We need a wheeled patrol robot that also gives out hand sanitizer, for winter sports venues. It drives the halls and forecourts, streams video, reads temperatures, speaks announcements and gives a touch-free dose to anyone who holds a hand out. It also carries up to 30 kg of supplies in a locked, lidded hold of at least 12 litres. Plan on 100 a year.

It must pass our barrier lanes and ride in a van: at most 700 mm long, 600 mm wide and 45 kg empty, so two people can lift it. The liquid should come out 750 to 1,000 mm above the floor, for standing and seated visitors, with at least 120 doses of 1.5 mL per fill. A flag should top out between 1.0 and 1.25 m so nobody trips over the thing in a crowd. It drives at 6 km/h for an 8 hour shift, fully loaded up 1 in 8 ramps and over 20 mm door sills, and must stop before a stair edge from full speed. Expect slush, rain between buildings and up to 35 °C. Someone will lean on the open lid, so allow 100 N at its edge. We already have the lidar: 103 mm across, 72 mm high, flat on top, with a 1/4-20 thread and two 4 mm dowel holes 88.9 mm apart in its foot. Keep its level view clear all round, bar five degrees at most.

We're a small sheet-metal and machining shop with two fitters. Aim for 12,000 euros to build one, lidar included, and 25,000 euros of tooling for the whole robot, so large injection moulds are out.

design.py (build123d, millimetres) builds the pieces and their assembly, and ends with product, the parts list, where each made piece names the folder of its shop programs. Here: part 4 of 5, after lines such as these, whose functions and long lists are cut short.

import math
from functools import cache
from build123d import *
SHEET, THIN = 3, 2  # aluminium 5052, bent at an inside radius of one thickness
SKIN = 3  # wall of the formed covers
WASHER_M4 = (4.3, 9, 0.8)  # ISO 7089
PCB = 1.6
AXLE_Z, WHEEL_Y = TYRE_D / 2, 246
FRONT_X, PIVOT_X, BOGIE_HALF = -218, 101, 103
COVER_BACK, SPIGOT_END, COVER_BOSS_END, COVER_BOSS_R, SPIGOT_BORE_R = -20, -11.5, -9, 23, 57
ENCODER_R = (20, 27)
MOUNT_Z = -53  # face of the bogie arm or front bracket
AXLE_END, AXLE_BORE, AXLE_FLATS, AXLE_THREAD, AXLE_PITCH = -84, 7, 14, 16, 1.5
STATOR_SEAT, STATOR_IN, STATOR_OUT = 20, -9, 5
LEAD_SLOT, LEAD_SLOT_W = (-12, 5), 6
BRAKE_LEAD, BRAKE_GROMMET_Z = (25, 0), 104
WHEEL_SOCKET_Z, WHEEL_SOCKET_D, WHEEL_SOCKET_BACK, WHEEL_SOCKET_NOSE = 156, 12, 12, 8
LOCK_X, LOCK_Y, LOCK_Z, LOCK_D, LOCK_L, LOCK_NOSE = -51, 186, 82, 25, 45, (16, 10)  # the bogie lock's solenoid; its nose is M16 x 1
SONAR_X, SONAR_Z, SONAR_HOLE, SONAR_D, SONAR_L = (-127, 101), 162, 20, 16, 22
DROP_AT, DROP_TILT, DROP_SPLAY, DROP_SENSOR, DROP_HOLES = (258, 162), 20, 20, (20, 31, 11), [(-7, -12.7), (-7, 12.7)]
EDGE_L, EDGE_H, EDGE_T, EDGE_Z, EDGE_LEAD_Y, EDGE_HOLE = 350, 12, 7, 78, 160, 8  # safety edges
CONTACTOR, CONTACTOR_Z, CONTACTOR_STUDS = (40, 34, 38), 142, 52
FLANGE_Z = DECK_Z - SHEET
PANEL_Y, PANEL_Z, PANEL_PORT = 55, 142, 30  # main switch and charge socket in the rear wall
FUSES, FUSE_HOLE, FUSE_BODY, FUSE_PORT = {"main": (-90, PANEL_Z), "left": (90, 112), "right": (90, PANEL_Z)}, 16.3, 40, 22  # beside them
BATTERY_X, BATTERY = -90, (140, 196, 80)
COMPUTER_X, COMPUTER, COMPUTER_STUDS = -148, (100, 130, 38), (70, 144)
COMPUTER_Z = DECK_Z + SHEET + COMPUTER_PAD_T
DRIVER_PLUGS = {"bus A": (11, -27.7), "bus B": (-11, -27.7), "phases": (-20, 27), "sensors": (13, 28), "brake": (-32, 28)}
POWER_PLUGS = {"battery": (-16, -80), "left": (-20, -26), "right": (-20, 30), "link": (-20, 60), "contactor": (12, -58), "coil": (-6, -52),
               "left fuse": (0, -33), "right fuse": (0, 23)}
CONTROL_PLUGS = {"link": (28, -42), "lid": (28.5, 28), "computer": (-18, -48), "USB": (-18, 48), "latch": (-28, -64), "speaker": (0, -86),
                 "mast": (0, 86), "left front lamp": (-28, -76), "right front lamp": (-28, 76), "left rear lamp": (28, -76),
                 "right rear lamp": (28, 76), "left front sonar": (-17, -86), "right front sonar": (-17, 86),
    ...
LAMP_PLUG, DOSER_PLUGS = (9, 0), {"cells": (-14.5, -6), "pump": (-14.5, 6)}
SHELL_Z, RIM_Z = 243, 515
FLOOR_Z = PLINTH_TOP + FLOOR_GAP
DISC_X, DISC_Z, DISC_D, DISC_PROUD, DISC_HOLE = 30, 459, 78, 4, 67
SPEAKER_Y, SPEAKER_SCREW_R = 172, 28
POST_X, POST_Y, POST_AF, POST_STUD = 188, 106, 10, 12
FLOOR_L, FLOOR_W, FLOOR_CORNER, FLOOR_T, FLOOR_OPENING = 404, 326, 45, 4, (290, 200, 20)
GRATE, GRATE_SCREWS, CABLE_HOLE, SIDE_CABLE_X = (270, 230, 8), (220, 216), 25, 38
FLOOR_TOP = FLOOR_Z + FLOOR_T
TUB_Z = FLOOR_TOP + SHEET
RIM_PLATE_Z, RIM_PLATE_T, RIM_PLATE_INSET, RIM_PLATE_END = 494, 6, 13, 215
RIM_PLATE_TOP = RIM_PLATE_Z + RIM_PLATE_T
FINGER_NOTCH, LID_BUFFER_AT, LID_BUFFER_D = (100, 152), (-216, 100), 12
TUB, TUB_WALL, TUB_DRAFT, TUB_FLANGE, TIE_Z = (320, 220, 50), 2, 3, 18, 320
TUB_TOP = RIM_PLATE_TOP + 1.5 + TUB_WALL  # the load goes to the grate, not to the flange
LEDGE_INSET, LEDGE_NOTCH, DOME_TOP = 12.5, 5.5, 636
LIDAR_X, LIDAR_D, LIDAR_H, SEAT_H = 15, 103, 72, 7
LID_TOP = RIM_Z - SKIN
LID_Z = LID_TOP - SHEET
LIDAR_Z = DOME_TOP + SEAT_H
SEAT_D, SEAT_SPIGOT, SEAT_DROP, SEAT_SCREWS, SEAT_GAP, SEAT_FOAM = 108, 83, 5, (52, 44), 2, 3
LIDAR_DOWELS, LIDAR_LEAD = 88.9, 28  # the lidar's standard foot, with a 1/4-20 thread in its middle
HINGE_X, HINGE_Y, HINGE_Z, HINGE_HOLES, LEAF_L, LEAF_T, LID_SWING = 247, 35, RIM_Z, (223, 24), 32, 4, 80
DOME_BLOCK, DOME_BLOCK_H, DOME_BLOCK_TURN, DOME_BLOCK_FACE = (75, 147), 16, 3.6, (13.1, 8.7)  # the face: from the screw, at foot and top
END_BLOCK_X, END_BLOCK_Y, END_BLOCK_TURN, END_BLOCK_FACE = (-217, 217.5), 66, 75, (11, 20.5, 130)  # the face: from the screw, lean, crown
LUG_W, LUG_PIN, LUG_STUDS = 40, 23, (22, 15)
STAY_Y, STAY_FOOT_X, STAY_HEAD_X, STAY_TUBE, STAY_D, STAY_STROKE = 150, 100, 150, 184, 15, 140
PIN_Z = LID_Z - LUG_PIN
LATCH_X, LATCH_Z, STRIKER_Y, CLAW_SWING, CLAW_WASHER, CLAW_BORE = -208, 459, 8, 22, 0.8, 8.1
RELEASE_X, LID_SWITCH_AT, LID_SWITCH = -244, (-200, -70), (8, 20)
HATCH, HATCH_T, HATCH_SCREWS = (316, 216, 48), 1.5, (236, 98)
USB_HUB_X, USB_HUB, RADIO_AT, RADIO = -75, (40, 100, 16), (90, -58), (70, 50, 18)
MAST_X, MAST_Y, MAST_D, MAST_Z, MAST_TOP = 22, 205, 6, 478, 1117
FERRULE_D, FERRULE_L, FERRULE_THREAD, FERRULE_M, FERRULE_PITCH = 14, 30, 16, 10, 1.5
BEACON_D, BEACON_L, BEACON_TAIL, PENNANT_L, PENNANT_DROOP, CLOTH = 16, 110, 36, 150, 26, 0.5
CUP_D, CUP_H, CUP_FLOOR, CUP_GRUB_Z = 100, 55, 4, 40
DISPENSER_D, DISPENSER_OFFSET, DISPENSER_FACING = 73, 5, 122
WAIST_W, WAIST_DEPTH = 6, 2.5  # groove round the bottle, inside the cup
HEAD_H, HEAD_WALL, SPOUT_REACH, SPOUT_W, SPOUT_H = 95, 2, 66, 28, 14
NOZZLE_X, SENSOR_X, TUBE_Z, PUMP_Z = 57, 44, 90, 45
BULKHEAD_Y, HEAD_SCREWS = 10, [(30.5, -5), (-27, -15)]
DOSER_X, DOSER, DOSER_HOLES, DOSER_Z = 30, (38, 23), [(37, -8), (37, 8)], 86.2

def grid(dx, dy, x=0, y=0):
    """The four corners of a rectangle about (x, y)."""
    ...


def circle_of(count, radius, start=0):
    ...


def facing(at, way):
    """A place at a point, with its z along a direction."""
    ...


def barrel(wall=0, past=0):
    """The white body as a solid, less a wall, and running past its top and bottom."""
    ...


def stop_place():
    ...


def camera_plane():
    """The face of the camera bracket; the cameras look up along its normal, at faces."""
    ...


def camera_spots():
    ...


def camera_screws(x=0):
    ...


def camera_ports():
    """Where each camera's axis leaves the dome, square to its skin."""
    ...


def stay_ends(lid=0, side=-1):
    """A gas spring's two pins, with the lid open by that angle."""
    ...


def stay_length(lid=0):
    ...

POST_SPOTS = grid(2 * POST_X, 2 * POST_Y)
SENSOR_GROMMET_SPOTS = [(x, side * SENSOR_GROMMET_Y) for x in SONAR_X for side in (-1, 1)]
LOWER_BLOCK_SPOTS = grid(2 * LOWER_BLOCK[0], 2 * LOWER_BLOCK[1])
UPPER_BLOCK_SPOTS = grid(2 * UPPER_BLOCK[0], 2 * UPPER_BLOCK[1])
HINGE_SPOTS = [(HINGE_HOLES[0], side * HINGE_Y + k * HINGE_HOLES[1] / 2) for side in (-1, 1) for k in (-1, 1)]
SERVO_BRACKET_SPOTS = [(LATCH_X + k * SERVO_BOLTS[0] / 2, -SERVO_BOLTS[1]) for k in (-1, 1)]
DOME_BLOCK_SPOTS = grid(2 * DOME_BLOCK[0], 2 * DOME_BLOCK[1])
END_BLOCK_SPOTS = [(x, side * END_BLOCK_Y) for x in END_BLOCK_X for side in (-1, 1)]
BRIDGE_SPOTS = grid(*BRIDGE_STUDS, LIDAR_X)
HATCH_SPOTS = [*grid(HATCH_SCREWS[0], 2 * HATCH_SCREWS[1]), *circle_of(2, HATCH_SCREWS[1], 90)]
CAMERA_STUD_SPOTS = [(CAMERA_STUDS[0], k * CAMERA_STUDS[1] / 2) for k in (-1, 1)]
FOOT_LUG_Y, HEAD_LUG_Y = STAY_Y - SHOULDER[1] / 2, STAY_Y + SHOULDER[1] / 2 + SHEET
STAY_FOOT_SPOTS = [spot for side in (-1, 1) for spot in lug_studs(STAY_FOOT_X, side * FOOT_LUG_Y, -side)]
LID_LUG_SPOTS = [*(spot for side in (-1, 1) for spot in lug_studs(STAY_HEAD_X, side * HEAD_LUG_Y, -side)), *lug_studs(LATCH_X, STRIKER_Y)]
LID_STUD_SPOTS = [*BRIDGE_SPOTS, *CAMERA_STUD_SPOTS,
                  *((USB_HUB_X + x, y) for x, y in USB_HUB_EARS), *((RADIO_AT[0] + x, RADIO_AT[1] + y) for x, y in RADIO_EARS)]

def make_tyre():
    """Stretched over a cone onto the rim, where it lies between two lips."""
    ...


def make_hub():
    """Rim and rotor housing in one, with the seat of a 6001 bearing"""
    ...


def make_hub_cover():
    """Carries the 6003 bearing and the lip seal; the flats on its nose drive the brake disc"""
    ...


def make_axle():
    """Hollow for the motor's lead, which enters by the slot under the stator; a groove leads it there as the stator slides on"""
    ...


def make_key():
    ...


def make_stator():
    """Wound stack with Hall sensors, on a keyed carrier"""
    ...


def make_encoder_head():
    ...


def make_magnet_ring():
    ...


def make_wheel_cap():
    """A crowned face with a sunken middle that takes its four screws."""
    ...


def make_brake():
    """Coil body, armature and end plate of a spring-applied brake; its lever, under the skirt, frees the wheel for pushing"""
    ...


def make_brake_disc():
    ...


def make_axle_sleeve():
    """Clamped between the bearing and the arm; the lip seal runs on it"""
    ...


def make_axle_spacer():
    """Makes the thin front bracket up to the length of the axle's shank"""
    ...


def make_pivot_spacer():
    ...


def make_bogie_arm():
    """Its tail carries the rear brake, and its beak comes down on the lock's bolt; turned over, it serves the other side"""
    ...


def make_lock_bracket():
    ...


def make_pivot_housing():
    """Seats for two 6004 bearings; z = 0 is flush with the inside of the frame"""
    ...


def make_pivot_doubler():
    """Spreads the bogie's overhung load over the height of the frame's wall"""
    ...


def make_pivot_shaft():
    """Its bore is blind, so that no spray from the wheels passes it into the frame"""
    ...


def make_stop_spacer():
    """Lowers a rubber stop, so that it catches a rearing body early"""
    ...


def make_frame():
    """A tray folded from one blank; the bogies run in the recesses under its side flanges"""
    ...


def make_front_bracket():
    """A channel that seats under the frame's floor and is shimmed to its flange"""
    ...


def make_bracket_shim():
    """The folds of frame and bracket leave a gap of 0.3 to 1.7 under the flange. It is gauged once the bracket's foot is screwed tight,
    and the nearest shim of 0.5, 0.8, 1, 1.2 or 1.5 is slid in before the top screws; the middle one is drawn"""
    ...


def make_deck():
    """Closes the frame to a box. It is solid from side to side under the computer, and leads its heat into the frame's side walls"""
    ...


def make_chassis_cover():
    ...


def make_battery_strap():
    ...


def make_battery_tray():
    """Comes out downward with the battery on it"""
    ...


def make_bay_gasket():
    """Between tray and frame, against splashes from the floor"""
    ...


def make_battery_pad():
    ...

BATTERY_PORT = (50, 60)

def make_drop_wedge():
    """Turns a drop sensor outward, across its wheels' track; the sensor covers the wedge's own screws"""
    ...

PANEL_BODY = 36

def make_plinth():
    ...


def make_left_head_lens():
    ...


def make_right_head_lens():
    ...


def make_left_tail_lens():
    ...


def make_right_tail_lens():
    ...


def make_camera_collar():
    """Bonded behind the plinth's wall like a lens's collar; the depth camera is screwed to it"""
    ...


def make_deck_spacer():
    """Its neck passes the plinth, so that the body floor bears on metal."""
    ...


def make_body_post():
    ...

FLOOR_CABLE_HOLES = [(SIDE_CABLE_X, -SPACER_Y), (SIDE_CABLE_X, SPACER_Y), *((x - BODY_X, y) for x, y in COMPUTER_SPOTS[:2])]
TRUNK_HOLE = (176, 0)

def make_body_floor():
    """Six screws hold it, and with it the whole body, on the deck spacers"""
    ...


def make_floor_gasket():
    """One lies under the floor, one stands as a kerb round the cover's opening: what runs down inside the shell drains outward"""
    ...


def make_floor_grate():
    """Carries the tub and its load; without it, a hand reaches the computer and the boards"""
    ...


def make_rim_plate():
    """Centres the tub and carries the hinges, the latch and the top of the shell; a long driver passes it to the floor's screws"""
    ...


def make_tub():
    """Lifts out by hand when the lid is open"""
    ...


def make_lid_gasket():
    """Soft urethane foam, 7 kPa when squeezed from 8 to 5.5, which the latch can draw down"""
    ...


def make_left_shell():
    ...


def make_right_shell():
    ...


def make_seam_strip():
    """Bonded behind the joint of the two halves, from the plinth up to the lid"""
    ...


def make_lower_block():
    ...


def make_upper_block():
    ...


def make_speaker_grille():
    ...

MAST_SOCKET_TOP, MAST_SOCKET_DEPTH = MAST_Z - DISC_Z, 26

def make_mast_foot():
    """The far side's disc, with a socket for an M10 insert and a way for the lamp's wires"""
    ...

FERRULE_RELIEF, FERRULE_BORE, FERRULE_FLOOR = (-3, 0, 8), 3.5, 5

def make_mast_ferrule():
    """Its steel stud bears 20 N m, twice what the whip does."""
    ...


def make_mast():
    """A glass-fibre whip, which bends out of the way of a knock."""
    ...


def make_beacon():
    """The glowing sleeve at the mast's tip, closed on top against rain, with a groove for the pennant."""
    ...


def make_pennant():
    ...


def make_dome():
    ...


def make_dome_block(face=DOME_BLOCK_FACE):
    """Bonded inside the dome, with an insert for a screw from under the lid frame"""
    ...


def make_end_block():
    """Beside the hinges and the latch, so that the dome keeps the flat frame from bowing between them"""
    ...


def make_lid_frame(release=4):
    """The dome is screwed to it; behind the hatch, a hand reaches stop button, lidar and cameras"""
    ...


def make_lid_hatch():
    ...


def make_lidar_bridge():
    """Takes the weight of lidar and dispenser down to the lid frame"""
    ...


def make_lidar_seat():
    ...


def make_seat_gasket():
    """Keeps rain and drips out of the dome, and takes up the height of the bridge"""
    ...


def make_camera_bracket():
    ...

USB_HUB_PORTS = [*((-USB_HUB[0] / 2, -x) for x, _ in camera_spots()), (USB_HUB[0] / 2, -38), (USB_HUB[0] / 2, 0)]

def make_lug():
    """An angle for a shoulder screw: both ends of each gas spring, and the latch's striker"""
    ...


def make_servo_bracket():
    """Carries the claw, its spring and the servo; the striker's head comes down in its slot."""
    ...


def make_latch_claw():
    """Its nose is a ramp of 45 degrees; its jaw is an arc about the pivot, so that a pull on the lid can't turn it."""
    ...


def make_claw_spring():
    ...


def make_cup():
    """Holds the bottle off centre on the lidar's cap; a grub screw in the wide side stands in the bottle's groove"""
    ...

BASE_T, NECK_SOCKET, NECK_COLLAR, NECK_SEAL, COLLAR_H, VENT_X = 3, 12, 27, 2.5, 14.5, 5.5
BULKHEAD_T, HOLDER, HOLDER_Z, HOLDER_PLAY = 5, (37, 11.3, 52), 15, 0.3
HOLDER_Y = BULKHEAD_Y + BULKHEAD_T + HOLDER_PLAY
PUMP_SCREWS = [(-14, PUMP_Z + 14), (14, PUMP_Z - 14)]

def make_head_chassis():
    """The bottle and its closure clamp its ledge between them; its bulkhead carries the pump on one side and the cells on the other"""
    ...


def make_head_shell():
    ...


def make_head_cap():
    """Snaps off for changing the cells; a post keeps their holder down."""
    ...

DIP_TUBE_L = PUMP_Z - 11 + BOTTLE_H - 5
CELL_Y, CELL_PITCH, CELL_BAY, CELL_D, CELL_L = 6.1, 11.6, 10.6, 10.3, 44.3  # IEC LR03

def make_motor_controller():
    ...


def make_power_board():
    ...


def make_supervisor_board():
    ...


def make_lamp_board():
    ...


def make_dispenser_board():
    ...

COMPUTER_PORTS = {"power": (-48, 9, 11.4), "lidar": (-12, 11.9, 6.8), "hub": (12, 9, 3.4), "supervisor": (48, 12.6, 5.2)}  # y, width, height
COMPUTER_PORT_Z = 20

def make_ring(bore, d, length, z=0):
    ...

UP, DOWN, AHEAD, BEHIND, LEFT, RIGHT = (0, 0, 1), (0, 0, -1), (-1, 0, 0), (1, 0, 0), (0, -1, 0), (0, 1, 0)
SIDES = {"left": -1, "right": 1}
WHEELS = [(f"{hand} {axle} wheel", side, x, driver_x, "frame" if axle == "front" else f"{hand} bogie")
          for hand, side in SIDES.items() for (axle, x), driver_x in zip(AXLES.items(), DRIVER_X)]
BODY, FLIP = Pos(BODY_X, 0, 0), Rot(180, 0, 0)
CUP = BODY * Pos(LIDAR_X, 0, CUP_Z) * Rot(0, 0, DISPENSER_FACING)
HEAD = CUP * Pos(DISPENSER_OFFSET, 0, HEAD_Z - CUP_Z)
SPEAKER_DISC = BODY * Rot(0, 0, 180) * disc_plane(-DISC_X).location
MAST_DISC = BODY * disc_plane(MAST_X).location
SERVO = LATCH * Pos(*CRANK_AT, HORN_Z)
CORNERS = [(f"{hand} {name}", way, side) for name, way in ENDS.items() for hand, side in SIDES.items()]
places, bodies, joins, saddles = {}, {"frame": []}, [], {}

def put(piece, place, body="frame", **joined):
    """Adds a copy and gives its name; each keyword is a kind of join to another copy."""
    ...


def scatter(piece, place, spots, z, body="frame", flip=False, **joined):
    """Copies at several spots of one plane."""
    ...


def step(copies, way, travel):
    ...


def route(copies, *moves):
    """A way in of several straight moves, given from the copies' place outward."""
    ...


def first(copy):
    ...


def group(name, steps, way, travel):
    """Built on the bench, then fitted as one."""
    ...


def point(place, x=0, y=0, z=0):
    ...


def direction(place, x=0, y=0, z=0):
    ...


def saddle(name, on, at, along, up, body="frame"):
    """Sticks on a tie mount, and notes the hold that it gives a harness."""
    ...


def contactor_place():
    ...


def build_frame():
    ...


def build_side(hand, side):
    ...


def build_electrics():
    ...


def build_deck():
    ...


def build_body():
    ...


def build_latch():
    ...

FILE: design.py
def build_top():
    """Rim plate, latch, lid and gas springs are put together and tried on the bench, and go into the shell as one.
    Twelve screws stand ready in their holes, and are driven from above with the lid open and the tub out."""
    rim = put("Rim plate", BODY * Pos(0, 0, RIM_PLATE_Z))
    grate = put("Floor grate", BODY * Pos(0, 0, FLOOR_TOP))
    tub = put("Tub", BODY, rests=grate)
    buffers = [(LID_BUFFER_AT[0], side * LID_BUFFER_AT[1]) for side in SIDES.values()]
    foot, head = stay_ends()
    return [
        step(grate, UP, 280),
        step(scatter("Screw M4x10", BODY, grid(*GRATE_SCREWS), TUB_Z), UP, 280),
        *group("top", [
            first(rim),
            step(put("Lid switch", BODY * Pos(*LID_SWITCH_AT, RIM_PLATE_TOP), glue=rim), UP, 30),
            step(scatter("Lid buffer", BODY, buffers, RIM_PLATE_TOP, flip=True, glue=rim), UP, 15),
            *group("latch", build_latch(), DOWN, 30),
            step(scatter("Screw M4x12", BODY, SERVO_BRACKET_SPOTS + UPPER_BLOCK_SPOTS, RIM_PLATE_TOP), UP, 20),
            step(scatter("Screw M6x16", BODY, POST_SPOTS, RIM_PLATE_TOP), UP, 35),
            step(tub, UP, 280),
            step(put("Lid gasket", BODY * Pos(0, 0, TUB_TOP), glue=tub), UP, 20),
            *group("lid", build_lid(), (head - foot).normalized(), 260),  # along its gas springs
            step(scatter("Screw M4x10", BODY, HINGE_SPOTS, RIM_PLATE_Z, flip=True), DOWN, 20),
            *pin_steps((LATCH_X, STRIKER_Y, PIN_Z), "lid", LEFT, (0, -15, 0), (0, 0, -15), (-90, 0, 0)),
            step([put("Lug", BODY * Pos(STAY_FOOT_X, side * FOOT_LUG_Y, FLOOR_TOP) * Rot(0, 0, 90 + 90 * side)) for side in SIDES.values()], DOWN, 60),
            *pin_steps((STAY_FOOT_X, -FOOT_LUG_Y, FLOOR_TOP + LUG_PIN), "frame", LEFT),
            *pin_steps((STAY_FOOT_X, FOOT_LUG_Y, FLOOR_TOP + LUG_PIN), "frame", RIGHT),
            step(scatter("Screw M4x10", BODY, STAY_FOOT_SPOTS, FLOOR_TOP + SHEET), UP, 40)], UP, 280)]


def build_lid():
    frame, lidar_at = put("Lid frame", BODY * Pos(0, 0, LID_Z), "lid"), BODY * Pos(LIDAR_X, 0, 0)
    face = BODY * camera_plane().location
    look, back = direction(face, z=1), direction(face, z=-1)
    cameras = [put(piece, face * Pos(x, y, 0), "lid") for piece, (x, y) in zip(("Colour camera", "Thermal camera", "Colour camera"), camera_spots())]
    seat, dome = put("Lidar seat", lidar_at * Pos(0, 0, DOME_TOP), "lid"), put("Dome", BODY, "lid")
    stop = BODY * stop_place()
    windows = [step(put(piece, BODY * port.location, "lid", glue=dome), port.z_dir, 10)
               for piece, port in zip(("Glass window", "Germanium window", "Glass window"), camera_ports())]
    blocks = []
    for piece, spots, turn in (("Dome block", DOME_BLOCK_SPOTS, DOME_BLOCK_TURN), ("End block", END_BLOCK_SPOTS, END_BLOCK_TURN)):
        for k, (x, y) in enumerate(spots, 1):
            at = BODY * Pos(x, y, LID_TOP) * Rot(0, 0, (0 if y > 0 else 180) - math.copysign(turn, x * y))
            foot = put(piece, at, "lid", glue=dome)
            blocks += group(f"{piece.lower()} {k}", [first(foot), step(put("Insert M4", at * FLIP, "lid", press=foot), DOWN, 12)], DOWN, 25)
    hinges = [BODY * Pos(HINGE_X, side * HINGE_Y, HINGE_Z) for side in SIDES.values()]
    lugs = [Pos(STAY_HEAD_X, -HEAD_LUG_Y, LID_Z) * Rot(0, 180, 0), Pos(STAY_HEAD_X, HEAD_LUG_Y, LID_Z) * FLIP,
            Pos(LATCH_X, STRIKER_Y, LID_Z) * Rot(0, 180, 0)]
    lid = [
        first(frame),
        step(scatter("Stud M4", BODY, LID_STUD_SPOTS, LID_Z, "lid", press=frame), DOWN, 15),
        step(scatter("Clinch nut M3", BODY, HATCH_SPOTS, LID_TOP, "lid", press=frame), UP, 15),
        step(scatter("Stud M4", BODY, LID_LUG_SPOTS, LID_TOP, "lid", flip=True, press=frame), UP, 15),
        step([put("Lug", BODY * at, "lid") for at in lugs], DOWN, 20),
        step(scatter("Locknut M4", BODY, LID_LUG_SPOTS, LID_Z - SHEET, "lid", flip=True), DOWN, 40),
        step(put("Lid magnet", BODY * Pos(*LID_SWITCH_AT, LID_Z) * FLIP, "lid", glue=frame), DOWN, 10),
        step(put("USB hub", BODY * Pos(USB_HUB_X, 0, LID_TOP), "lid"), UP, 30),
        step(put("Radio", BODY * Pos(*RADIO_AT, LID_TOP), "lid"), UP, 30),
        step(scatter("Locknut M4", BODY, [spot for spot in LID_STUD_SPOTS if spot not in CAMERA_STUD_SPOTS + BRIDGE_SPOTS], LID_TOP + THIN, "lid"), UP, 70),
        step(put("Lidar bridge", lidar_at * Pos(0, 0, LID_TOP), "lid"), UP, 70),
        step(scatter("Locknut M4", BODY, BRIDGE_SPOTS, LID_TOP + THIN, "lid"), UP, 130),
        *group("cameras", [
            first(put("Camera bracket", BODY, "lid")),
            step(cameras, look, 20),
            step(scatter("Screw M3x6", face, [spot for x, _ in camera_spots() for spot in camera_screws(x)], -THIN, "lid", flip=True), back, 10)], UP, 30),
        step(scatter("Locknut M4", BODY, CAMERA_STUD_SPOTS, LID_TOP + THIN, "lid"), UP, 15),
        *(step([put("Hinge lid leaf", at, "lid"), put("Hinge rim leaf", at)], DOWN, 20) for at in hinges),
        step(scatter("Washer M4", BODY, HINGE_SPOTS, LID_TOP, "lid"), UP, 20),
        step(scatter("Screw M4x8", BODY, HINGE_SPOTS, LID_TOP + WASHER_M4[2], "lid"), UP, 20),
        saddle("lid rear", frame, point(BODY, 171, 0, LID_TOP), BEHIND, UP, "lid"),
        saddle("lid middle", frame, point(BODY, 112, 0, LID_TOP), BEHIND, UP, "lid"),
        *group("dome", [
            first(dome), *windows, *blocks,
            step(put("Stop button", stop, "lid"), direction(stop, z=1), 50),
            step(put("Panel nut", stop * Pos(0, 0, -SKIN) * FLIP, "lid"), direction(stop, z=-1), 45)], UP, 140),
        step(scatter("Screw M4x8", BODY, DOME_BLOCK_SPOTS + END_BLOCK_SPOTS, LID_Z, "lid", flip=True), DOWN, 40),
        step(put("Security screw", BODY * Pos(RELEASE_X, 0, RIM_Z), "lid"), UP, 20),
        *group("lidar", [
            first(seat),
            step(scatter("Dowel", lidar_at, circle_of(2, LIDAR_DOWELS / 2, 90), DOME_TOP + SEAT_GAP + 0.5, "lid", press=seat), UP, 15),
            step(put("Seat gasket", lidar_at * Pos(0, 0, DOME_TOP), "lid", glue=seat), DOWN, 15),
            step([put("Lidar", lidar_at * Pos(0, 0, LIDAR_Z), "lid"), put("Lidar cap", CUP, "lid")], UP, 20),
            step(put("Lidar screw", lidar_at * Pos(0, 0, DOME_TOP - SEAT_DROP) * FLIP, "lid"), DOWN, 30)], UP, 30),
        step(scatter("Screw M4x10", lidar_at, grid(*SEAT_SCREWS), DOME_TOP - SEAT_DROP - THIN, "lid", flip=True), DOWN, 140),
        step(put("Lid hatch", BODY * Pos(0, 0, LID_Z - HATCH_T), "lid"), DOWN, 40),
        step(scatter("Screw M3x6", BODY, HATCH_SPOTS, LID_Z - HATCH_T, "lid", flip=True), DOWN, 40)]
    for hand, side in SIDES.items():
        foot, head = stay_ends(side=side)
        stay = BODY * Pos(head) * Rot(0, math.degrees(math.atan2(foot.X - head.X, foot.Z - head.Z)), 0)
        lid += [step([put("Gas spring tube", stay, f"{hand} stay tube"), put("Gas spring rod", stay, f"{hand} stay rod")], DOWN, 40),
                *pin_steps((head.X, side * (HEAD_LUG_Y - SHEET), head.Z), "lid", (0, -side, 0))]
    return lid


def pin_steps(at, body, way, *further):
    """A shoulder screw that comes from that side of its lug, and its locknut."""
    back = tuple(-v for v in way)
    return [route([put("Shoulder screw", BODY * facing(at, way), body)], [35 * v for v in way], *further),
            step(put("Locknut M6", BODY * facing(at, back) * Pos(0, 0, SHEET), body), back, 9)]


def wall_saddle(name, on, way):
    """A tie mount inside the white body, for a cable that runs upward."""
    hits = [hit for face in barrel(SKIN, 1).faces() for hit in face.find_intersection_points(Axis((SIDE_CABLE_X, 0, TIE_Z), way))]
    at, out = max(hits, key=lambda hit: hit[0].dot(Vector(way)))
    return saddle(name, on, point(BODY, *(at - out * 0.06)), out.cross(Vector(UP)).cross(out), tuple(-out))


def build_shell():
    """Halves, strips and blocks are bonded on a jig, filled and painted; the whole shell is then lowered onto the floor's studs."""
    halves = {1: put("Right shell", BODY), -1: put("Left shell", BODY * Rot(0, 0, 180))}
    right, left = halves.values()
    strips = [put("Seam strip", BODY * Rot(0, 0, turn), glue=right) for turn in (0, 180)]
    joins.extend([copy, left, "glue"] for copy in (right, *strips))
    blocks = []
    for k, ((x, y), (upper_x, upper_y)) in enumerate(zip(LOWER_BLOCK_SPOTS, UPPER_BLOCK_SPOTS), 1):
        side = 1 if y > 0 else -1
        lower, upper = (put(piece, BODY * Pos(at, 0, 0) * Rot(0, 0, 90 - 90 * side), glue=halves[side])
                        for piece, at in (("Lower block", x), ("Upper block", upper_x)))
        insert = put("Insert M4", BODY * Pos(upper_x, upper_y, RIM_PLATE_Z), press=upper)
        blocks += [step(lower, (0, -side, 0), 30), *group(f"upper block {k}", [first(upper), step(insert, UP, 12)], (0, -side, 0), 30)]
    mast_at = BODY * Pos(MAST_X, MAST_Y, 0)
    tip = mast_at * Pos(0, 0, MAST_TOP - BEACON_L)
    foot = put("Mast foot", MAST_DISC, glue=right)
    ferrule = put("Mast ferrule", mast_at * Pos(0, 0, MAST_Z))
    mast = put("Mast", mast_at * Pos(0, 0, MAST_Z + FERRULE_FLOOR), glue=ferrule)
    beacon = put("Beacon", tip, glue=mast)
    return [
        *group("shell", [
            first(right), step(strips[0], AHEAD, 20), step(strips[1], BEHIND, 20), step(left, LEFT, 40), *blocks,
            wall_saddle("mast", right, RIGHT),
            wall_saddle("speaker", left, LEFT),
            step(put("Speaker grille", SPEAKER_DISC, glue=left), LEFT, 25),
            step(put("Speaker", SPEAKER_DISC * Pos(0, 0, SPEAKER_Y)), RIGHT, 20),
            step(scatter("Tapping screw 2.9x9.5", SPEAKER_DISC, circle_of(4, SPEAKER_SCREW_R, 45), SPEAKER_Y - 2, flip=True), RIGHT, 35),
            *group("flag", [
                first(mast), step(ferrule, DOWN, 35),
                step(put("LED stick", tip, glue=mast), UP, 20),
                step(beacon, UP, 150),
                step(put("Pennant", tip * Pos(4, CLOTH / 2, 0) * Rot(90, 0, 0), glue=beacon), BEHIND, 15),
                *group("mast foot", [first(foot), step(put("Insert M10", mast_at * Pos(0, 0, MAST_Z), press=foot), UP, 20)], DOWN, 60)], RIGHT, 25)],
               UP, 280),
        step(scatter("Locknut M4", BODY, LOWER_BLOCK_SPOTS, FLOOR_TOP + 3), UP, 30)]


def build_dispenser():
    near, far, away = direction(HEAD, y=-1), direction(HEAD, y=1), direction(HEAD, x=-1)
    chassis, shell = put("Head chassis", HEAD, "lid"), put("Head shell", HEAD, "lid")
    pump_at, holder_at = HEAD * Pos(0, 0, PUMP_Z), HEAD * Pos(0, HOLDER_Y, HOLDER_Z)
    pump, collar = put("Pump", pump_at, "lid"), put("Screw collar", HEAD, "lid", snap=chassis)
    holder = put("Cell holder", holder_at, "lid")
    cells = [holder_at * Pos(k * CELL_PITCH, CELL_Y, 4) * (Pos() if k else Pos(0, 0, CELL_L) * FLIP) for k in (-1, 0, 1)]
    nozzle = put("Nozzle", HEAD * Pos(NOZZLE_X, 0, HEAD_H - SPOUT_H), "lid", glue=shell)
    outlet = put("Outlet tube", HEAD, "lid", press=pump)
    joins.append([outlet, nozzle, "press"])
    head = [
        first(chassis),
        route([collar], (0, 0, COLLAR_H + 1), [40 * v for v in near]),
        step(put("Vent valve", HEAD * Pos(VENT_X, 0, COLLAR_H), "lid", press=collar), UP, 80),
        step(put("Neck seal", HEAD * Pos(0, 0, NECK_SOCKET - NECK_SEAL), "lid"), DOWN, 20),
        step([pump, put("Pump rotor", pump_at * facing((0, 0, 0), (-1, 0, 0)), "pump rotor")], near, 40),
        step([put("Tapping screw 2.2x6.5", HEAD * facing((x, BULKHEAD_Y - 2, z), (0, -1, 0)), "lid") for x, z in PUMP_SCREWS], near, 40),
        step(put("Dip tube", HEAD * Pos(0, 0, PUMP_Z - 11 - DIP_TUBE_L), "lid", press=pump), DOWN, 45),
        step(shell, UP, 90),
        step(scatter("Tapping screw 2.2x6.5", HEAD, HEAD_SCREWS, 1.9, "lid", flip=True), DOWN, 20),
        {"put": [put("Dispenser board", HEAD * Pos(DOSER_X, 0, DOSER_Z + PCB) * FLIP, "lid")], "from": UP, "travel": 20},
        step(scatter("Tapping screw 2.2x6.5", HEAD, DOSER_HOLES, DOSER_Z + PCB, "lid"), UP, 20),
        *group("outlet", [first(nozzle), step(outlet, away, 15)], UP, 45),
        *group("cells", [first(holder), step([put("Cell", at, "lid", snap=holder) for at in cells], far, 20)], UP, 85),
        step(put("Head cap", HEAD * Pos(0, 0, HEAD_H - HEAD_WALL), "lid", snap=shell), UP, 35),
        step(put("Bottle", HEAD, "lid"), DOWN, 85)]
    grub = CUP * facing((DISPENSER_OFFSET - DISPENSER_D / 2 + WAIST_DEPTH - 20, 0, CUP_GRUB_Z), (-1, 0, 0))
    cup = put("Cup", CUP, "lid", glue="Lidar cap-1")  # acrylic tape, as the lidar has no threads on top
    insert = put("Insert M5", CUP * facing((0.2 - CUP_D / 2, 0, CUP_GRUB_Z), (-1, 0, 0)), "lid", press=cup)
    return [*group("cup", [first(cup), step(insert, away, 15)], UP, 20),
            *group("dispenser", head, UP, 70),
            step(put("Grub screw", grub, "lid"), away, 30)]


def build_robot():
    steps = build_frame()
    for hand, side in SIDES.items():
        steps += build_side(hand, side)
    return [*steps, *build_electrics(), *build_deck(), *build_body(), *build_shell(), *build_top(), *build_dispenser()]


# Wiring
#
# 36 V pack  battery, 25 A fuse in the rear wall, main switch, power board; 2.5 A on patrol; the controllers limit it to 18 A; charged through its own port
# 36 V drive behind the DC contactor and its PTC precharge, a 10 A fuse in the rear wall to each side; looped with CAN and RUN through three motor controllers
# 12 V       converter on the power board, 3.5 A: computer, lidar, lamps, mast lamp, drop sensors, stop loop, supervisor
# 5 V        converter on the power board, 1.2 A, 2 A fuse: latch servo, sonars
# 4.5 V      three cells in the dispenser, 0.25 A, 1 A fuse: its board and pump
#
# On patrol  computer, sensors, radio, lamps and contactor 50 W, their converters' loss 6, motor controllers 8, six held coils 11,
#            traction 15: 90 W. Eight hours take 720 of the pack's 1008 Wh
#
# Hub motors (2.7 A rated, 7.3 A peak), Hall sensors, encoders: a motor controller each, by the wheel's lead, its socket and that socket's tail
# Brakes and bogie locks (shut without power): the front and rear, and the middle motor controllers, by a lead each.
#   A timer on the controller gives the coil 36 V, 0.4 A, for 0.3 s behind a 1 A fuse; it is then held on 12 V, 0.13 A
# Stop button: in series with the supervisor's watchdog relay it feeds RUN, by the trunk and the link. Without RUN the contactor opens,
#   and, by the bus, gates on each controller shut off its bridge and its brake coil, whatever the firmware does.
#   Controllers that still answer on CAN after a stop show a stuck contactor, and the supervisor then refuses to restart
# Watchdog: a timer holds the relay in only while the supervisor pulses it; 47 ms without a pulse drop RUN
# Charge socket: the charger's plug opens its break contact, which bars that timer, by the interlock lead; so does a broken lead
# Lidar: Ethernet to the computer, by the trunk; cameras and radio: the lid's USB hub, then the trunk
# Depth camera: USB to the computer
# Sonars, drop sensors, safety edges: the supervisor, by a loom to each corner.
#   A drop sensor trips where the floor lies 60 lower, 480 ahead of its tyre; from 6 km/h with 30 kg the robot stands in 450, 50 ms of delay included.
#   Lidar, depth camera and end sonars stop it short of obstacles. The bare tyres lead, to climb kerbs: what they meet shows as a jolt
#   at the inertial unit and as a stall at the controllers, and the supervisor drops RUN. The edges guard only the skirt between the wheels
# Latch servo, lid switch: the supervisor, by the latch lead; an unlatched lid rises off its switch, and the wheels then stand still
# Lamps, mast lamp, speaker: the supervisor, by a lead each

TIE_SEAT = 4.3


def socket(board, plugs, name, **more):
    return {"board": board, "ref": f"J{list(plugs).index(name) + 1}", **more}


def supervisor(name):
    return socket("Supervisor board-1", CONTROL_PLUGS, name, keyed="a sleeve with the socket's number")


def end(copy, by, place, at, out, row, **more):
    return {"on": copy, "by": by, "at": point(place, *at), "out": direction(place, *out), "row": direction(place, *row), **more}


def computer_port(name, by):
    at = (COMPUTER_X + COMPUTER[0] / 2, COMPUTER_PORTS[name][0], COMPUTER_Z + COMPUTER_PORT_Z)
    return end("Computer-1", by, Pos(), at, BEHIND, RIGHT)


def hub_port(k, by):
    x, y = USB_HUB_PORTS[k]
    return end("USB hub-1", by, places["USB hub"][0], (x, y, USB_HUB[2] / 2), (x, 0, 0), RIGHT)


def panel_end(piece, by):
    return end(f"{piece}-1", by, places[piece][0], (0, 0, -PANEL_BODY), DOWN, RIGHT, pitch=9)


def fuse_end(piece, k=1):
    return end(f"{piece}-{k}", "spade 6.3", places[piece][k - 1], (0, 0, -FUSE_BODY), DOWN, RIGHT, pitch=9)


def battery_port(side, by):
    return end("Battery-1", by, places["Battery"][0], (BATTERY_PORT[0], side * BATTERY_PORT[1], BATTERY[2]), UP, RIGHT)


def tie(name, bundle):
    copy, place = saddles[name]
    return {"tie": copy, "at": point(place, z=TIE_SEAT + bundle / 2), "along": direction(place, x=1)}


def pin_to_pin(*wires, start="a", finish="b", skip=0):
    """Wires (net, kind, amps) from pin 1 onward."""
    return [[net, f"{start}.{skip + k}", f"{finish}.{k}", kind, amps] for k, (net, kind, amps) in enumerate(wires, 1)]


def jumper(name, after, a, b, way, wires=(), cable=None, cover=None, **holds):
    """A harness with two ends."""
    harness = {"name": name.capitalize(), "after": after, "ends": {"a": a, "b": b}, "holds": holds,
               "runs": [{"via": ["a", *way, "b"], **({"cover": cover} if cover else {})}]}
    return {**harness, "cables": [{**cable, "from": "a", "to": "b"}]} if cable else {**harness, "wires": pin_to_pin(*wires)}


def cores(*wires):
    return [[net, str(k), str(k), colour, amps] for k, (net, colour, amps) in enumerate(wires, 1)]


def wheel_leads(k, wheel, side, x, driver_x, carrier):
    """The motor's own lead, in an S from the axle to its socket in the frame's wall, and the socket's tail to the controller."""
    at, driver, wall = places["Stator"][k - 1], f"Motor controller-{k}", places["Wheel socket"][k - 1]
    phases = [(net, f"AWG20 PTFE {colour}", 2.7) for net, colour in zip("UVW", ("yellow", "green", "blue"))]
    sensors = [(net, f"AWG28 PTFE {colour}", 0.04) for net, colour in zip(
        ("+5V", "GND", "HALL_U", "HALL_V", "HALL_W", "ENC_A", "ENC_B"), ("red", "black", "yellow", "green", "blue", "white", "grey"))]
    bends = [(x + share * (driver_x - x), side * y, AXLE_Z + share * (WHEEL_SOCKET_Z - AXLE_Z)) for share, y in ((0.25, 140), (0.75, 174))]
    return [
        {"name": f"{wheel} lead".capitalize(), "after": f"Axle bush-{k}",
         "ends": {"motor": end(f"Stator-{k}", "lead", at, (0, STATOR_SEAT / 2, 0.5), (0, -1, -0.8), BEHIND, pitch=0.4),
                  "plug": end(f"Wheel socket-{k}", "push-pull 10", wall, (0, 0, WHEEL_SOCKET_NOSE), UP, BEHIND, fitted_in_place=True,
                              after=f"Axle nut-{k}")},  # the plug goes on at the bench, once the lead is through the axle
         "holds": {"bush": {"by": f"Axle bush-{k}", "at": point(at, z=AXLE_END + 2), "along": RIGHT}},
         "runs": [["motor", 85, point(at, z=LEAD_SLOT[0] - 4), "bush"],
                  {"via": ["bush", 125 if carrier == "frame" else 155, *bends, "plug"], "cover": "sleeve"}],
         "wires": pin_to_pin(*phases, *sensors, start="motor", finish="plug")},
        {"name": f"{wheel} tail".capitalize(), "after": "Power board-1",
         "ends": {"wall": end(f"Wheel socket-{k}", "lead", wall, (0, 0, -WHEEL_SOCKET_BACK), DOWN, BEHIND, pitch=0.8),
                  "phases": socket(driver, DRIVER_PLUGS, "phases"), "sensors": socket(driver, DRIVER_PLUGS, "sensors")},
         "holds": {"fork": {"at": (driver_x, side * 80, 125), "along": UP}},
         "runs": [["wall", 44, "fork"], ["fork", 62, "phases"], ["fork", 64, "sensors"]],
         "wires": [*pin_to_pin(*phases, start="wall", finish="phases"), *pin_to_pin(*sensors, start="wall", finish="sensors", skip=3)]}]


def coil_lead(name, coil, driver, k, length):
    """From a brake or a bogie lock, through a grommet in the side wall, to its motor controller."""
    return jumper(f"{name} lead", "Power board-1", coil, socket(driver, DRIVER_PLUGS, "brake", fitted_in_place=True), [length[0], "grommet", length[1]],
                  [("BRAKE_FEED", "AWG24 flex red", 0.4), ("BRAKE", "AWG24 flex blue", 0.4)],
                  grommet={"by": f"Small grommet-{k}", "at": point(places["Small grommet"][k - 1], z=SHEET / 2), "along": RIGHT})


def drive_wiring():
    harnesses = [lead for k, wheel in enumerate(WHEELS, 1) for lead in wheel_leads(k, *wheel)]
    for k, (hand, side) in enumerate(SIDES.items(), 1):
        front, middle, rear = (f"Motor controller-{3 * k - i}" for i in (2, 1, 0))
        bus = lambda board, name: socket(board, DRIVER_PLUGS, name, keyed="both bus sockets are wired alike")
        wires = [("+36V", "AWG16 silicone red", 8.4), ("GND", "AWG16 silicone black", 8.4), ("CANH", "AWG22 yellow", 0.05), ("CANL", "AWG22 green", 0.05),
                 ("RUN", "AWG22 orange", 0.01)]
        back, forth = ("bus A", "bus B")[::side]
        brake = lambda n: end(f"Brake-{n}", "lead", places["Brake"][n - 1], (*BRAKE_LEAD, MOUNT_Z), DOWN, BEHIND)
        lock = end(f"Lock solenoid-{k}", "lead", places["Lock solenoid"][k - 1], (-LOCK_D / 2, 0, 10 - LOCK_L), AHEAD, UP)
        harnesses += [
            coil_lead(f"{hand} front brake", brake(2 * k - 1), front, 3 * k - 2, (87, 55)),
            coil_lead(f"{hand} rear brake", brake(2 * k), rear, 3 * k - 1, (120, 85)),
            coil_lead(f"{hand} lock", lock, middle, 3 * k, (115, 185 if side < 0 else 130)),
            jumper(f"{hand} rear bus", "Power board-1", socket("Power board-1", POWER_PLUGS, hand, keyed="numbered sleeve"), bus(rear, back), [80],
                   [(f"+36V_{hand[0].upper()}>+36V", *wires[0][1:]), *wires[1:]], cover="twisted"),
            jumper(f"{hand} middle bus", "Power board-1", bus(rear, forth), bus(middle, back), [120], wires, cover="twisted"),
            jumper(f"{hand} front bus", saddles[f"{hand} wall"][0], bus(middle, forth), bus(front, back), [130, "behind", 150, "ahead", 125],
                   wires, cover="twisted", behind=tie(f"{hand} bay rear", 6.2), ahead=tie(f"{hand} bay front", 6.2))]
    return harnesses


def battery_slack(side):
    """Laid over toward the side wall, so that it stays below the deck's edges."""
    return [195, (-48, side * 82, 160), (-22, side * 92, 150)]


def supply_wiring():
    """The battery's two leads have the slack to lower it out of its bay before they are unplugged, and a braid against the bay's edge."""
    thick, link = "AWG14 silicone", [("+12V", "AWG20 yellow", 3.5), ("+5V_OUT>+5V", "AWG20 red", 1.2), ("CANH", "AWG24 white", 0.05), ("RUN", "AWG24 orange", 0.25),
                                     ("GND", "AWG20 black", 2.4), ("GND", "AWG20 black", 2.4), ("CANL", "AWG24 green", 0.05), ("VSENSE", "AWG24 grey", 0.01)]
    return [
        {"name": "Battery lead", "after": "@battery",
         "ends": {"battery": battery_port(-1, "XT60"), "fuse": fuse_end("Main fuse"), "switch": panel_end("Main switch", "solder"),
                  "board": socket("Power board-1", POWER_PLUGS, "battery")},
         "holds": {"tie": tie("left wall", 7.9), "fork": {"at": (PIVOT_X + 65, -PANEL_Y - 30, PANEL_Z), "along": BEHIND}},
         "runs": [{"via": ["battery", *battery_slack(-1), "tie"], "cover": "braid"}, ["tie", 75, "fork"],
                  ["fork", 62, "fuse"], ["fork", 85, "switch"], ["fork", 85, "board"]],
         "wires": [["CELLS", "battery.2", "fuse.1", f"{thick} red", 18], ["FUSED", "fuse.2", "switch.1", f"{thick} red", 18],
                   ["VBAT", "switch.2", "board.2", f"{thick} red", 18], ["GND", "battery.1", "board.1", f"{thick} black", 18]]},
        *(jumper(f"{hand} fuse lead", saddles["right wall"][0], socket("Power board-1", POWER_PLUGS, f"{hand} fuse", keyed="both are wired alike"),
                 fuse_end("Bus fuse", k), [length], [("DRIVE", "AWG16 silicone orange", 8.4), (f"+36V_{hand[0].upper()}", "AWG16 silicone red", 8.4)])
          for k, (hand, length) in enumerate(zip(SIDES, (175, 135)), 1)),
        jumper("contactor lead", "Contactor-1", socket("Power board-1", POWER_PLUGS, "contactor", keyed="the battery's plug is of the other sex"),
               end("Contactor-1", "spade 6.3", contactor_place(), (0, 0, CONTACTOR[2]), UP, BEHIND, pitch=16), [135],
               [("VBAT", f"{thick} red", 18), ("DRIVE", f"{thick} orange", 18)]),
        jumper("coil lead", "Contactor-1", socket("Power board-1", POWER_PLUGS, "coil"),
               end("Contactor-1", "lead", contactor_place(), (10, -CONTACTOR[1] / 2, 28), LEFT, BEHIND), [90],
               [("RUN", "AWG24 orange", 0.2), ("COIL", "AWG24 black", 0.2)]),
        jumper("charge lead", "@battery", battery_port(1, "XT30"), panel_end("Charge socket", "solder"), [*battery_slack(1), "tie", 150],
               [("GND", "AWG18 silicone black", 5), ("CHARGE", "AWG18 silicone red", 5)], cover="braid", tie=tie("right wall", 5.2)),
        jumper("interlock lead", saddles["deck"][0], end("Charge socket-1", "lead", places["Charge socket"][0], (7, 0, -PANEL_BODY), DOWN, RIGHT),
               supervisor("interlock"), [185, (150, 65, 175), (120, 80, 200), "tie", 75],
               [("CHARGER", "AWG26 white", 0.01), ("GND", "AWG26 black", 0.01)], cover="twisted", tie=tie("right rear", 2)),
        jumper("link", "Supervisor board-1", socket("Power board-1", POWER_PLUGS, "link"), supervisor("link"),
               [260, (170, 0, 150), (110, CONTROL_PLUGS["link"][1], 188)], link, cover="braid"),
        jumper("computer supply", "Computer-1", supervisor("computer"), computer_port("power", "barrel"), [80],
               [("+12V", "AWG20 red", 2.1), ("GND", "AWG20 black", 2.1)]),
        jumper("computer link", "Computer-1", supervisor("USB"), computer_port("supervisor", "USB-A"), [80],
               cable={"kind": "4x0.08 USB cable", "d": 2.6,
                      "cores": cores(("VBUS", "red", 0.01), ("USB_DM", "white", 0.01), ("USB_DP", "green", 0.01), ("GND", "black", 0.01))})]


def sensor_leads(k, corner, way, side):
    """The leads of one corner share its ties and its split grommet; each keeps its own plug, which passes the holes."""
    wall = {"wall": tie(f"{corner} recess", 2.6)}
    inside = {"grommet": {"by": f"Grommet-{k}", "at": (*SENSOR_GROMMET_SPOTS[k - 1], FLANGE_Z + SHEET / 2), "along": UP}}  # it grips them as one bundle
    below, above, further = ["wall", 160], ["grommet"], 25
    if way < 0:
        inside["deck"], below, above, further = tie(f"{corner} sonar", 2.6), ["wall", 130], ["grommet", 80, "deck"], 0

    def lead(name, piece, n, at, out, before, home, *wires):
        return jumper(f"{name} lead", saddles["deck"][0], end(f"{piece}-{n}", "lead", places[piece][n - 1], at, out, BEHIND), supervisor(name),
                      [*before, *above, home + further], cable={"kind": f"{len(wires)}x0.14 cable", "d": 2.6, "cores": cores(*wires)},
                      **inside, **(wall if "wall" in before else {}))

    supply = ("+5V", "red", 0.02), ("GND", "black", 0.02)
    leads = [lead(f"{corner} sonar", "Sonar", k, (0, 0, -SONAR_L), DOWN, [62], 95, *supply, (f"ECHO{k}", "white", 0.01)),
             lead(f"{corner} end sonar", "End sonar", k, (0, 0, -SONAR_L), DOWN, [78, *below], 75, *supply, (f"ECHO{k + 4}", "white", 0.01)),
             lead(f"{corner} drop", "Drop sensor", 1 + (way > 0) + 2 * (side > 0), (0, -DROP_SENSOR[1] / 2, DROP_SENSOR[2] / 2), LEFT, [54, *below], 90,
                  ("+12V_LAMP", "brown", 0.02), ("GND", "blue", 0.02), (f"FLOOR{k}", "black", 0.01))]
    if way == side:
        n = 1 + (way > 0)
        leads.append(lead(f"{corner.split()[1]} edge", "Safety edge", n, (EDGE_LEAD_Y, 0, 0), DOWN, [115, *below], 105,
                          (f"EDGE{n}", "white", 0.01), ("GND", "brown", 0.01)))
    return leads


def body_wiring():
    harnesses = []
    for k, (corner, way, side) in enumerate(CORNERS, 1):
        lamp, home = (130, 130) if way < 0 else (85, 70)
        harnesses += [
            *sensor_leads(k, corner, way, side),
            jumper(f"{corner} lamp lead", "@plinth", {"board": f"Lamp board-{k}", "ref": "J1"}, supervisor(f"{corner} lamp"), [lamp, "tie", home],
                   [("+12V>+12V_LAMP", "AWG26 red", 0.06), (f"GND>LAMP{k}", "AWG26 black", 0.06)], cover="twisted", tie=tie(corner, 2))]
    speaker, mast, latch, _ = (point(BODY, x, y, FLOOR_Z) for x, y in FLOOR_CABLE_HOLES)
    foot = lambda z: point(MAST_DISC, 0, MAST_SOCKET_TOP - MAST_SOCKET_DEPTH, z)
    return [
        *harnesses,
        jumper("speaker lead", "@shell", supervisor("speaker"), end("Speaker-1", "spade 2.8", places["Speaker"][0], (0, -20, -6), LEFT, BEHIND),
               [160, speaker, "tie", 112, point(BODY, DISC_X, 12 - SPEAKER_Y, TIE_Z + 55)],
               [("SPK_P", "AWG24 red", 0.6), ("SPK_N", "AWG24 black", 0.6)], cover="twisted", tie=tie("speaker", 2.8)),
        jumper("mast lead", "@mast foot", {**supervisor("mast"), "fitted_in_place": True, "after": "@shell"},
               end("LED stick-1", "lead", places["LED stick"][0], (0, 0, -10), DOWN, BEHIND),
               [160, mast, "tie", 740, foot(SPEAKER_Y - 10), foot(MAST_Y - 6), point(BODY, MAST_X, MAST_Y, MAST_Z - FERRULE_THREAD)],
               [("+12V_LAMP", "AWG28 PTFE red", 0.08), ("MAST", "AWG28 PTFE black", 0.08)], tie={**tie("mast", 1.6), "after": "@flag"}),
        jumper("depth camera lead", "@plinth", end("Depth camera-1", "lead", places["Depth camera"][0], (0, 0, -PCB), DOWN, BEHIND),
               end("Computer-1", "USB-C", places["Computer"][0], (0, COMPUTER[1] / 2, COMPUTER_PORT_Z), RIGHT, BEHIND), [140, "tie", 85],
               cable={"kind": "USB cable", "d": 3.2, "amps": 0.5}, tie=tie("depth camera", 3.2)),
        {"name": "Latch lead", "after": "@top",
         "ends": {"latch": supervisor("latch"), "servo": end("Latch servo-1", "lead", SERVO, (-24, -10, -39), LEFT, BEHIND),
                  "sense": supervisor("lid switch"), "switch": end("Lid switch-1", "lead", places["Lid switch"][0], (0, 0, -LID_SWITCH[1]), DOWN, BEHIND)},
         "holds": {"tie": {"tie": "Body post-1", "at": point(BODY, -POST_X, POST_AF / 2 + 2 - POST_Y, TIE_Z), "along": UP},
                   "fork": {"at": (-60, -66, 228), "along": BEHIND}},
         "runs": [["latch", 60, "fork"], ["sense", 62, "fork"], {"via": ["fork", 220, latch, "tie"], "cover": "twisted"},
                  ["tie", 130, "servo"], ["tie", 175, "switch"]],
         "wires": [*pin_to_pin(("GND", "AWG24 brown", 1), ("+5V", "AWG24 red", 1), ("LATCH", "AWG24 orange", 0.01), start="latch", finish="servo"),
                   *pin_to_pin(("SHUT", "AWG26 white", 0.01), ("GND", "AWG26 black", 0.01), start="sense", finish="switch")]}]

def lid_wiring():
    usb, hinged = {"kind": "USB cable", "d": 3.2, "amps": 0.6}, {"after": "@top"}
    cameras = [("Colour camera", 1), ("Thermal camera", 1), ("Colour camera", 2)]
    harnesses = [jumper(f"{piece} {n} lead", "@cameras", end(f"{piece}-{n}", "lead", places[piece][n - 1], (0, 0, 0), DOWN, BEHIND), hub_port(k, "USB-A"),
                        [70], cable=usb) for k, (piece, n) in enumerate(cameras)]
    return [
        *harnesses,
        jumper("radio lead", "Radio-1", end("Radio-1", "lead", places["Radio"][0], (-RADIO[0] / 2, 12, 8), AHEAD, RIGHT), hub_port(3, "USB-A"), [90], cable=usb),
        {"name": "Trunk", "after": saddles["lid middle"][0],  # tied to the bare lid frame; its three plugs on the deck part lid from body
         "ends": {"lidar": end("Lidar-1", "M12 8", places["Lidar"][0], (LIDAR_LEAD, 0, 0), DOWN, RIGHT), "hub": hub_port(4, "USB-C"),
                  "stop": panel_end("Stop button", "spade 2.8"), "net": computer_port("lidar", "RJ45") | hinged,
                  "usb": computer_port("hub", "USB-C") | hinged, "board": supervisor("lid") | hinged},
         "holds": {"middle": tie("lid middle", 7.4), "hinge": tie("lid rear", 7.8), "deck": tie("deck", 7.8) | hinged,
                   "floor": {"by": "Trunk grommet-1", "at": point(BODY, *TRUNK_HOLE, FLOOR_Z + FLOOR_T / 2), "along": UP} | hinged},
         "runs": [["lidar", 140, "middle"], ["hub", 150, "middle"], ["stop", 110, "hinge"],
                  {"via": ["middle", 60, "hinge", 360, point(BODY, 215, 0, 480), "floor", 102, "deck"], "cover": "braid"},
                  ["deck", 185, (0, -10, 212), "net"], ["deck", 185, (0, 10, 212), "usb"], ["deck", 65, "board"]],
         "wires": [["+12V_LID", "board.1", "lidar.7", "AWG24 red", 0.7], ["GND", "board.2", "lidar.8", "AWG24 black", 0.7],
                   ["+12V_LID", "board.3", "stop.1", "AWG24 yellow", 0.25], ["STOP", "board.4", "stop.2", "AWG24 orange", 0.25]],
         "cables": [{"kind": "Cat6 slim patch cable", "d": 3.8, "from": "lidar", "to": "net"},
                    {"kind": "USB cable", "d": 4, "from": "hub", "to": "usb", "amps": 1.3}]}]


def dispenser_wiring():
    board = lambda name: socket("Dispenser board-1", DOSER_PLUGS, name)
    return [
        jumper("cell lead", "Pump-1", end("Cell holder-1", "lead", places["Cell holder"][0], (HOLDER[0] / 2, 4, 38), BEHIND, UP), board("cells"),
               [95, point(HEAD, 29, BULKHEAD_Y, 55)], [("CELLS", "AWG26 red", 0.25), ("GND", "AWG26 black", 0.25)]),
        jumper("pump lead", "Pump-1", end("Pump-1", "lead", places["Pump"][0], (-18, -7.75, 0), LEFT, BEHIND), board("pump"),
               [92, point(HEAD, -18, -18, 48), point(HEAD, 0, -18, 52)], [("VBAT", "AWG26 red", 0.25), ("PUMP", "AWG26 blue", 0.25)])]


def harnesses():
    return [*drive_wiring(), *supply_wiring(), *body_wiring(), *lid_wiring(), *dispenser_wiring()]


# The list of pieces

BAR, PLATE = "aluminium 6061-T6", "aluminium 5052-H32"
MOTOR = "frameless outer-rotor motor 120 x 18, 20 magnets, 36 V 100 W, 1.1 N m/A, with Hall sensors, encoder head and lead"
BRAKE = "spring-applied parking brake 72 mm, 6 N m, 36 V 0.4 A to release, 12 V 0.13 A to hold, with a latching hand release"
LIDAR = "16-beam lidar 103 x 72, M12 socket in the base, Ethernet, 12 V 8 W"
HINGE = "stainless cranked hinge 40 wide with tapped leaves"
GAS_SPRING = (f"gas spring 15/6, 55 N (68 N pushed in), stroke {STAY_STROKE}, {stay_length(LID_SWING):.0f} between its eyes, damped to 0.05 m/s, "
              "with an end stop for a pull of 1 kN")  # the pair raises the unlatched lid in 2.5 s
LOCK = "sealed locking solenoid 25 x 45, sprung 8 mm bolt, stroke 10, side load 1200 N, 36 V 0.4 A to draw, 12 V 0.13 A to hold, with leads"
LATCH_SERVO = "servo 40 x 20, 5 V 1 A, 1 N m, with disc horn"
PUMP = "diaphragm pump with check valves and DC motor, 4.5 V 1 W, 1.5 mL/s"


def made(piece, material, finish, **more):
    return {piece: {"folder": piece.lower().replace(" ", "_"), "material": material, "finish": finish, **more}}


def unit(name, finish, grams, **more):
    return {"bought": name, "finish": finish, "grams": grams, **more}


def thread(male, d, pitch, start, end):
    return {"male": male, "d": d, "pitch": pitch, "from": start, "to": end}


def tapped(d, pitch, spots, z0, z1):
    return [thread(False, d, pitch, (x, y, z0), (x, y, z1)) for x, y in spots]


def copies(piece, shape):
    return [place * shape for place in places[piece]]


def hinge(name, on, moves, at, axis=RIGHT, **more):
    return {"name": name, "type": "hinge", "on": on, "moves": moves, "at": at, "axis": axis, **more}


PANEL_THREAD = [thread(True, 22, 1, (0, 0, 0), (0, 0, -14))]
FUSE_THREAD = [thread(True, 16, 1, (0, 0, 0), (0, 0, -12))]
CAMERA_THREADS = tapped(3, 0.5, camera_screws(), 0, 6)

if __name__ == "__main__":
    order = build_robot()
    assembly = Compound(children=[
        *copies("Tyre", make_tyre()),  # Tyre
        *copies("Hub", make_hub()),  # Hub
        *copies("Hub cover", make_hub_cover()),  # Hub cover
        *copies("Axle", make_axle()),  # Axle
        *copies("Axle sleeve", make_axle_sleeve()),  # Axle sleeve
        *copies("Axle spacer", make_axle_spacer()),  # Axle spacer
        *copies("Wheel cap", make_wheel_cap()),  # Wheel cap
        *copies("Bogie arm", make_bogie_arm()),  # Bogie arm
        *copies("Pivot housing", make_pivot_housing()),  # Pivot housing
        *copies("Pivot shaft", make_pivot_shaft()),  # Pivot shaft
        *copies("Pivot spacer", make_pivot_spacer()),  # Pivot spacer
        *copies("Pivot doubler", make_pivot_doubler()),  # Pivot doubler
        *copies("Stop spacer", make_stop_spacer()),  # Stop spacer
        *copies("Lock bracket", make_lock_bracket()),  # Lock bracket
        *copies("Frame", make_frame()),  # Frame
        *copies("Front bracket", make_front_bracket()),  # Front bracket
        *copies("Bracket shim", make_bracket_shim()),  # Bracket shim
        *copies("Drop wedge", make_drop_wedge()),  # Drop wedge
        *copies("Deck", make_deck()),  # Deck
        *copies("Battery strap", make_battery_strap()),  # Battery strap
        *copies("Battery tray", make_battery_tray()),  # Battery tray
        *copies("Battery pad", make_battery_pad()),  # Battery pad
        *copies("Bay gasket", make_bay_gasket()),  # Bay gasket
        *copies("Chassis cover", make_chassis_cover()),  # Chassis cover
        *copies("Plinth", make_plinth()),  # Plinth
        *copies("Left head lens", make_left_head_lens()),  # Left head lens
        *copies("Right head lens", make_right_head_lens()),  # Right head lens
        *copies("Left tail lens", make_left_tail_lens()),  # Left tail lens
        *copies("Right tail lens", make_right_tail_lens()),  # Right tail lens
        *copies("Camera collar", make_camera_collar()),  # Camera collar
        *copies("Deck spacer", make_deck_spacer()),  # Deck spacer
        *copies("Body post", make_body_post()),  # Body post
        *copies("Body floor", make_body_floor()),  # Body floor
        *copies("Floor gasket", make_floor_gasket()),  # Floor gasket
        *copies("Foam kerb", make_floor_gasket()),  # Foam kerb
        *copies("Floor grate", make_floor_grate()),  # Floor grate
        *copies("Rim plate", make_rim_plate()),  # Rim plate
        *copies("Tub", make_tub()),  # Tub
        *copies("Lid gasket", make_lid_gasket()),  # Lid gasket
        *copies("Left shell", make_left_shell()),  # Left shell
        *copies("Right shell", make_right_shell()),  # Right shell
        *copies("Seam strip", make_seam_strip()),  # Seam strip
        *copies("Lower block", make_lower_block()),  # Lower block
        *copies("Upper block", make_upper_block()),  # Upper block
        *copies("Speaker grille", make_speaker_grille()),  # Speaker grille
        *copies("Mast foot", make_mast_foot()),  # Mast foot
        *copies("Mast ferrule", make_mast_ferrule()),  # Mast ferrule
        *copies("Mast", make_mast()),  # Mast
        *copies("Beacon", make_beacon()),  # Beacon
        *copies("Pennant", make_pennant()),  # Pennant
        *copies("Dome", make_dome()),  # Dome
        *copies("Dome block", make_dome_block()),  # Dome block
        *copies("End block", make_end_block()),  # End block
        *copies("Lid frame", make_lid_frame()),  # Lid frame
        *copies("Lid hatch", make_lid_hatch()),  # Lid hatch
        *copies("Lidar bridge", make_lidar_bridge()),  # Lidar bridge
        *copies("Lidar seat", make_lidar_seat()),  # Lidar seat
        *copies("Seat gasket", make_seat_gasket()),  # Seat gasket
        *copies("Camera bracket", make_camera_bracket()),  # Camera bracket
        *copies("Lug", make_lug()),  # Lug
        *copies("Servo bracket", make_servo_bracket()),  # Servo bracket
        *copies("Latch claw", make_latch_claw()),  # Latch claw
        *copies("Claw spring", make_claw_spring()),  # Claw spring
        *copies("Cup", make_cup()),  # Cup
        *copies("Head chassis", make_head_chassis()),  # Head chassis
        *copies("Head shell", make_head_shell()),  # Head shell
        *copies("Head cap", make_head_cap()),  # Head cap
        *copies("Motor controller", make_motor_controller()),  # Motor controller
        *copies("Power board", make_power_board()),  # Power board
        *copies("Supervisor board", make_supervisor_board()),  # Supervisor board
        *copies("Lamp board", make_lamp_board()),  # Lamp board
        *copies("Dispenser board", make_dispenser_board()),  # Dispenser board
        *copies("Stator", make_stator()),  # Stator
        *copies("Encoder head", make_encoder_head()),  # Encoder head
        *copies("Magnet ring", make_magnet_ring()),  # Magnet ring
        *copies("Encoder ring", make_ring(2 * ENCODER_R[0], 2 * ENCODER_R[1], COVER_BOSS_END - SPIGOT_END)),  # Encoder ring
        *copies("Brake", make_brake()),  # Brake
        *copies("Brake disc", make_brake_disc()),  # Brake disc
        *copies("Key", make_key()),  # Key
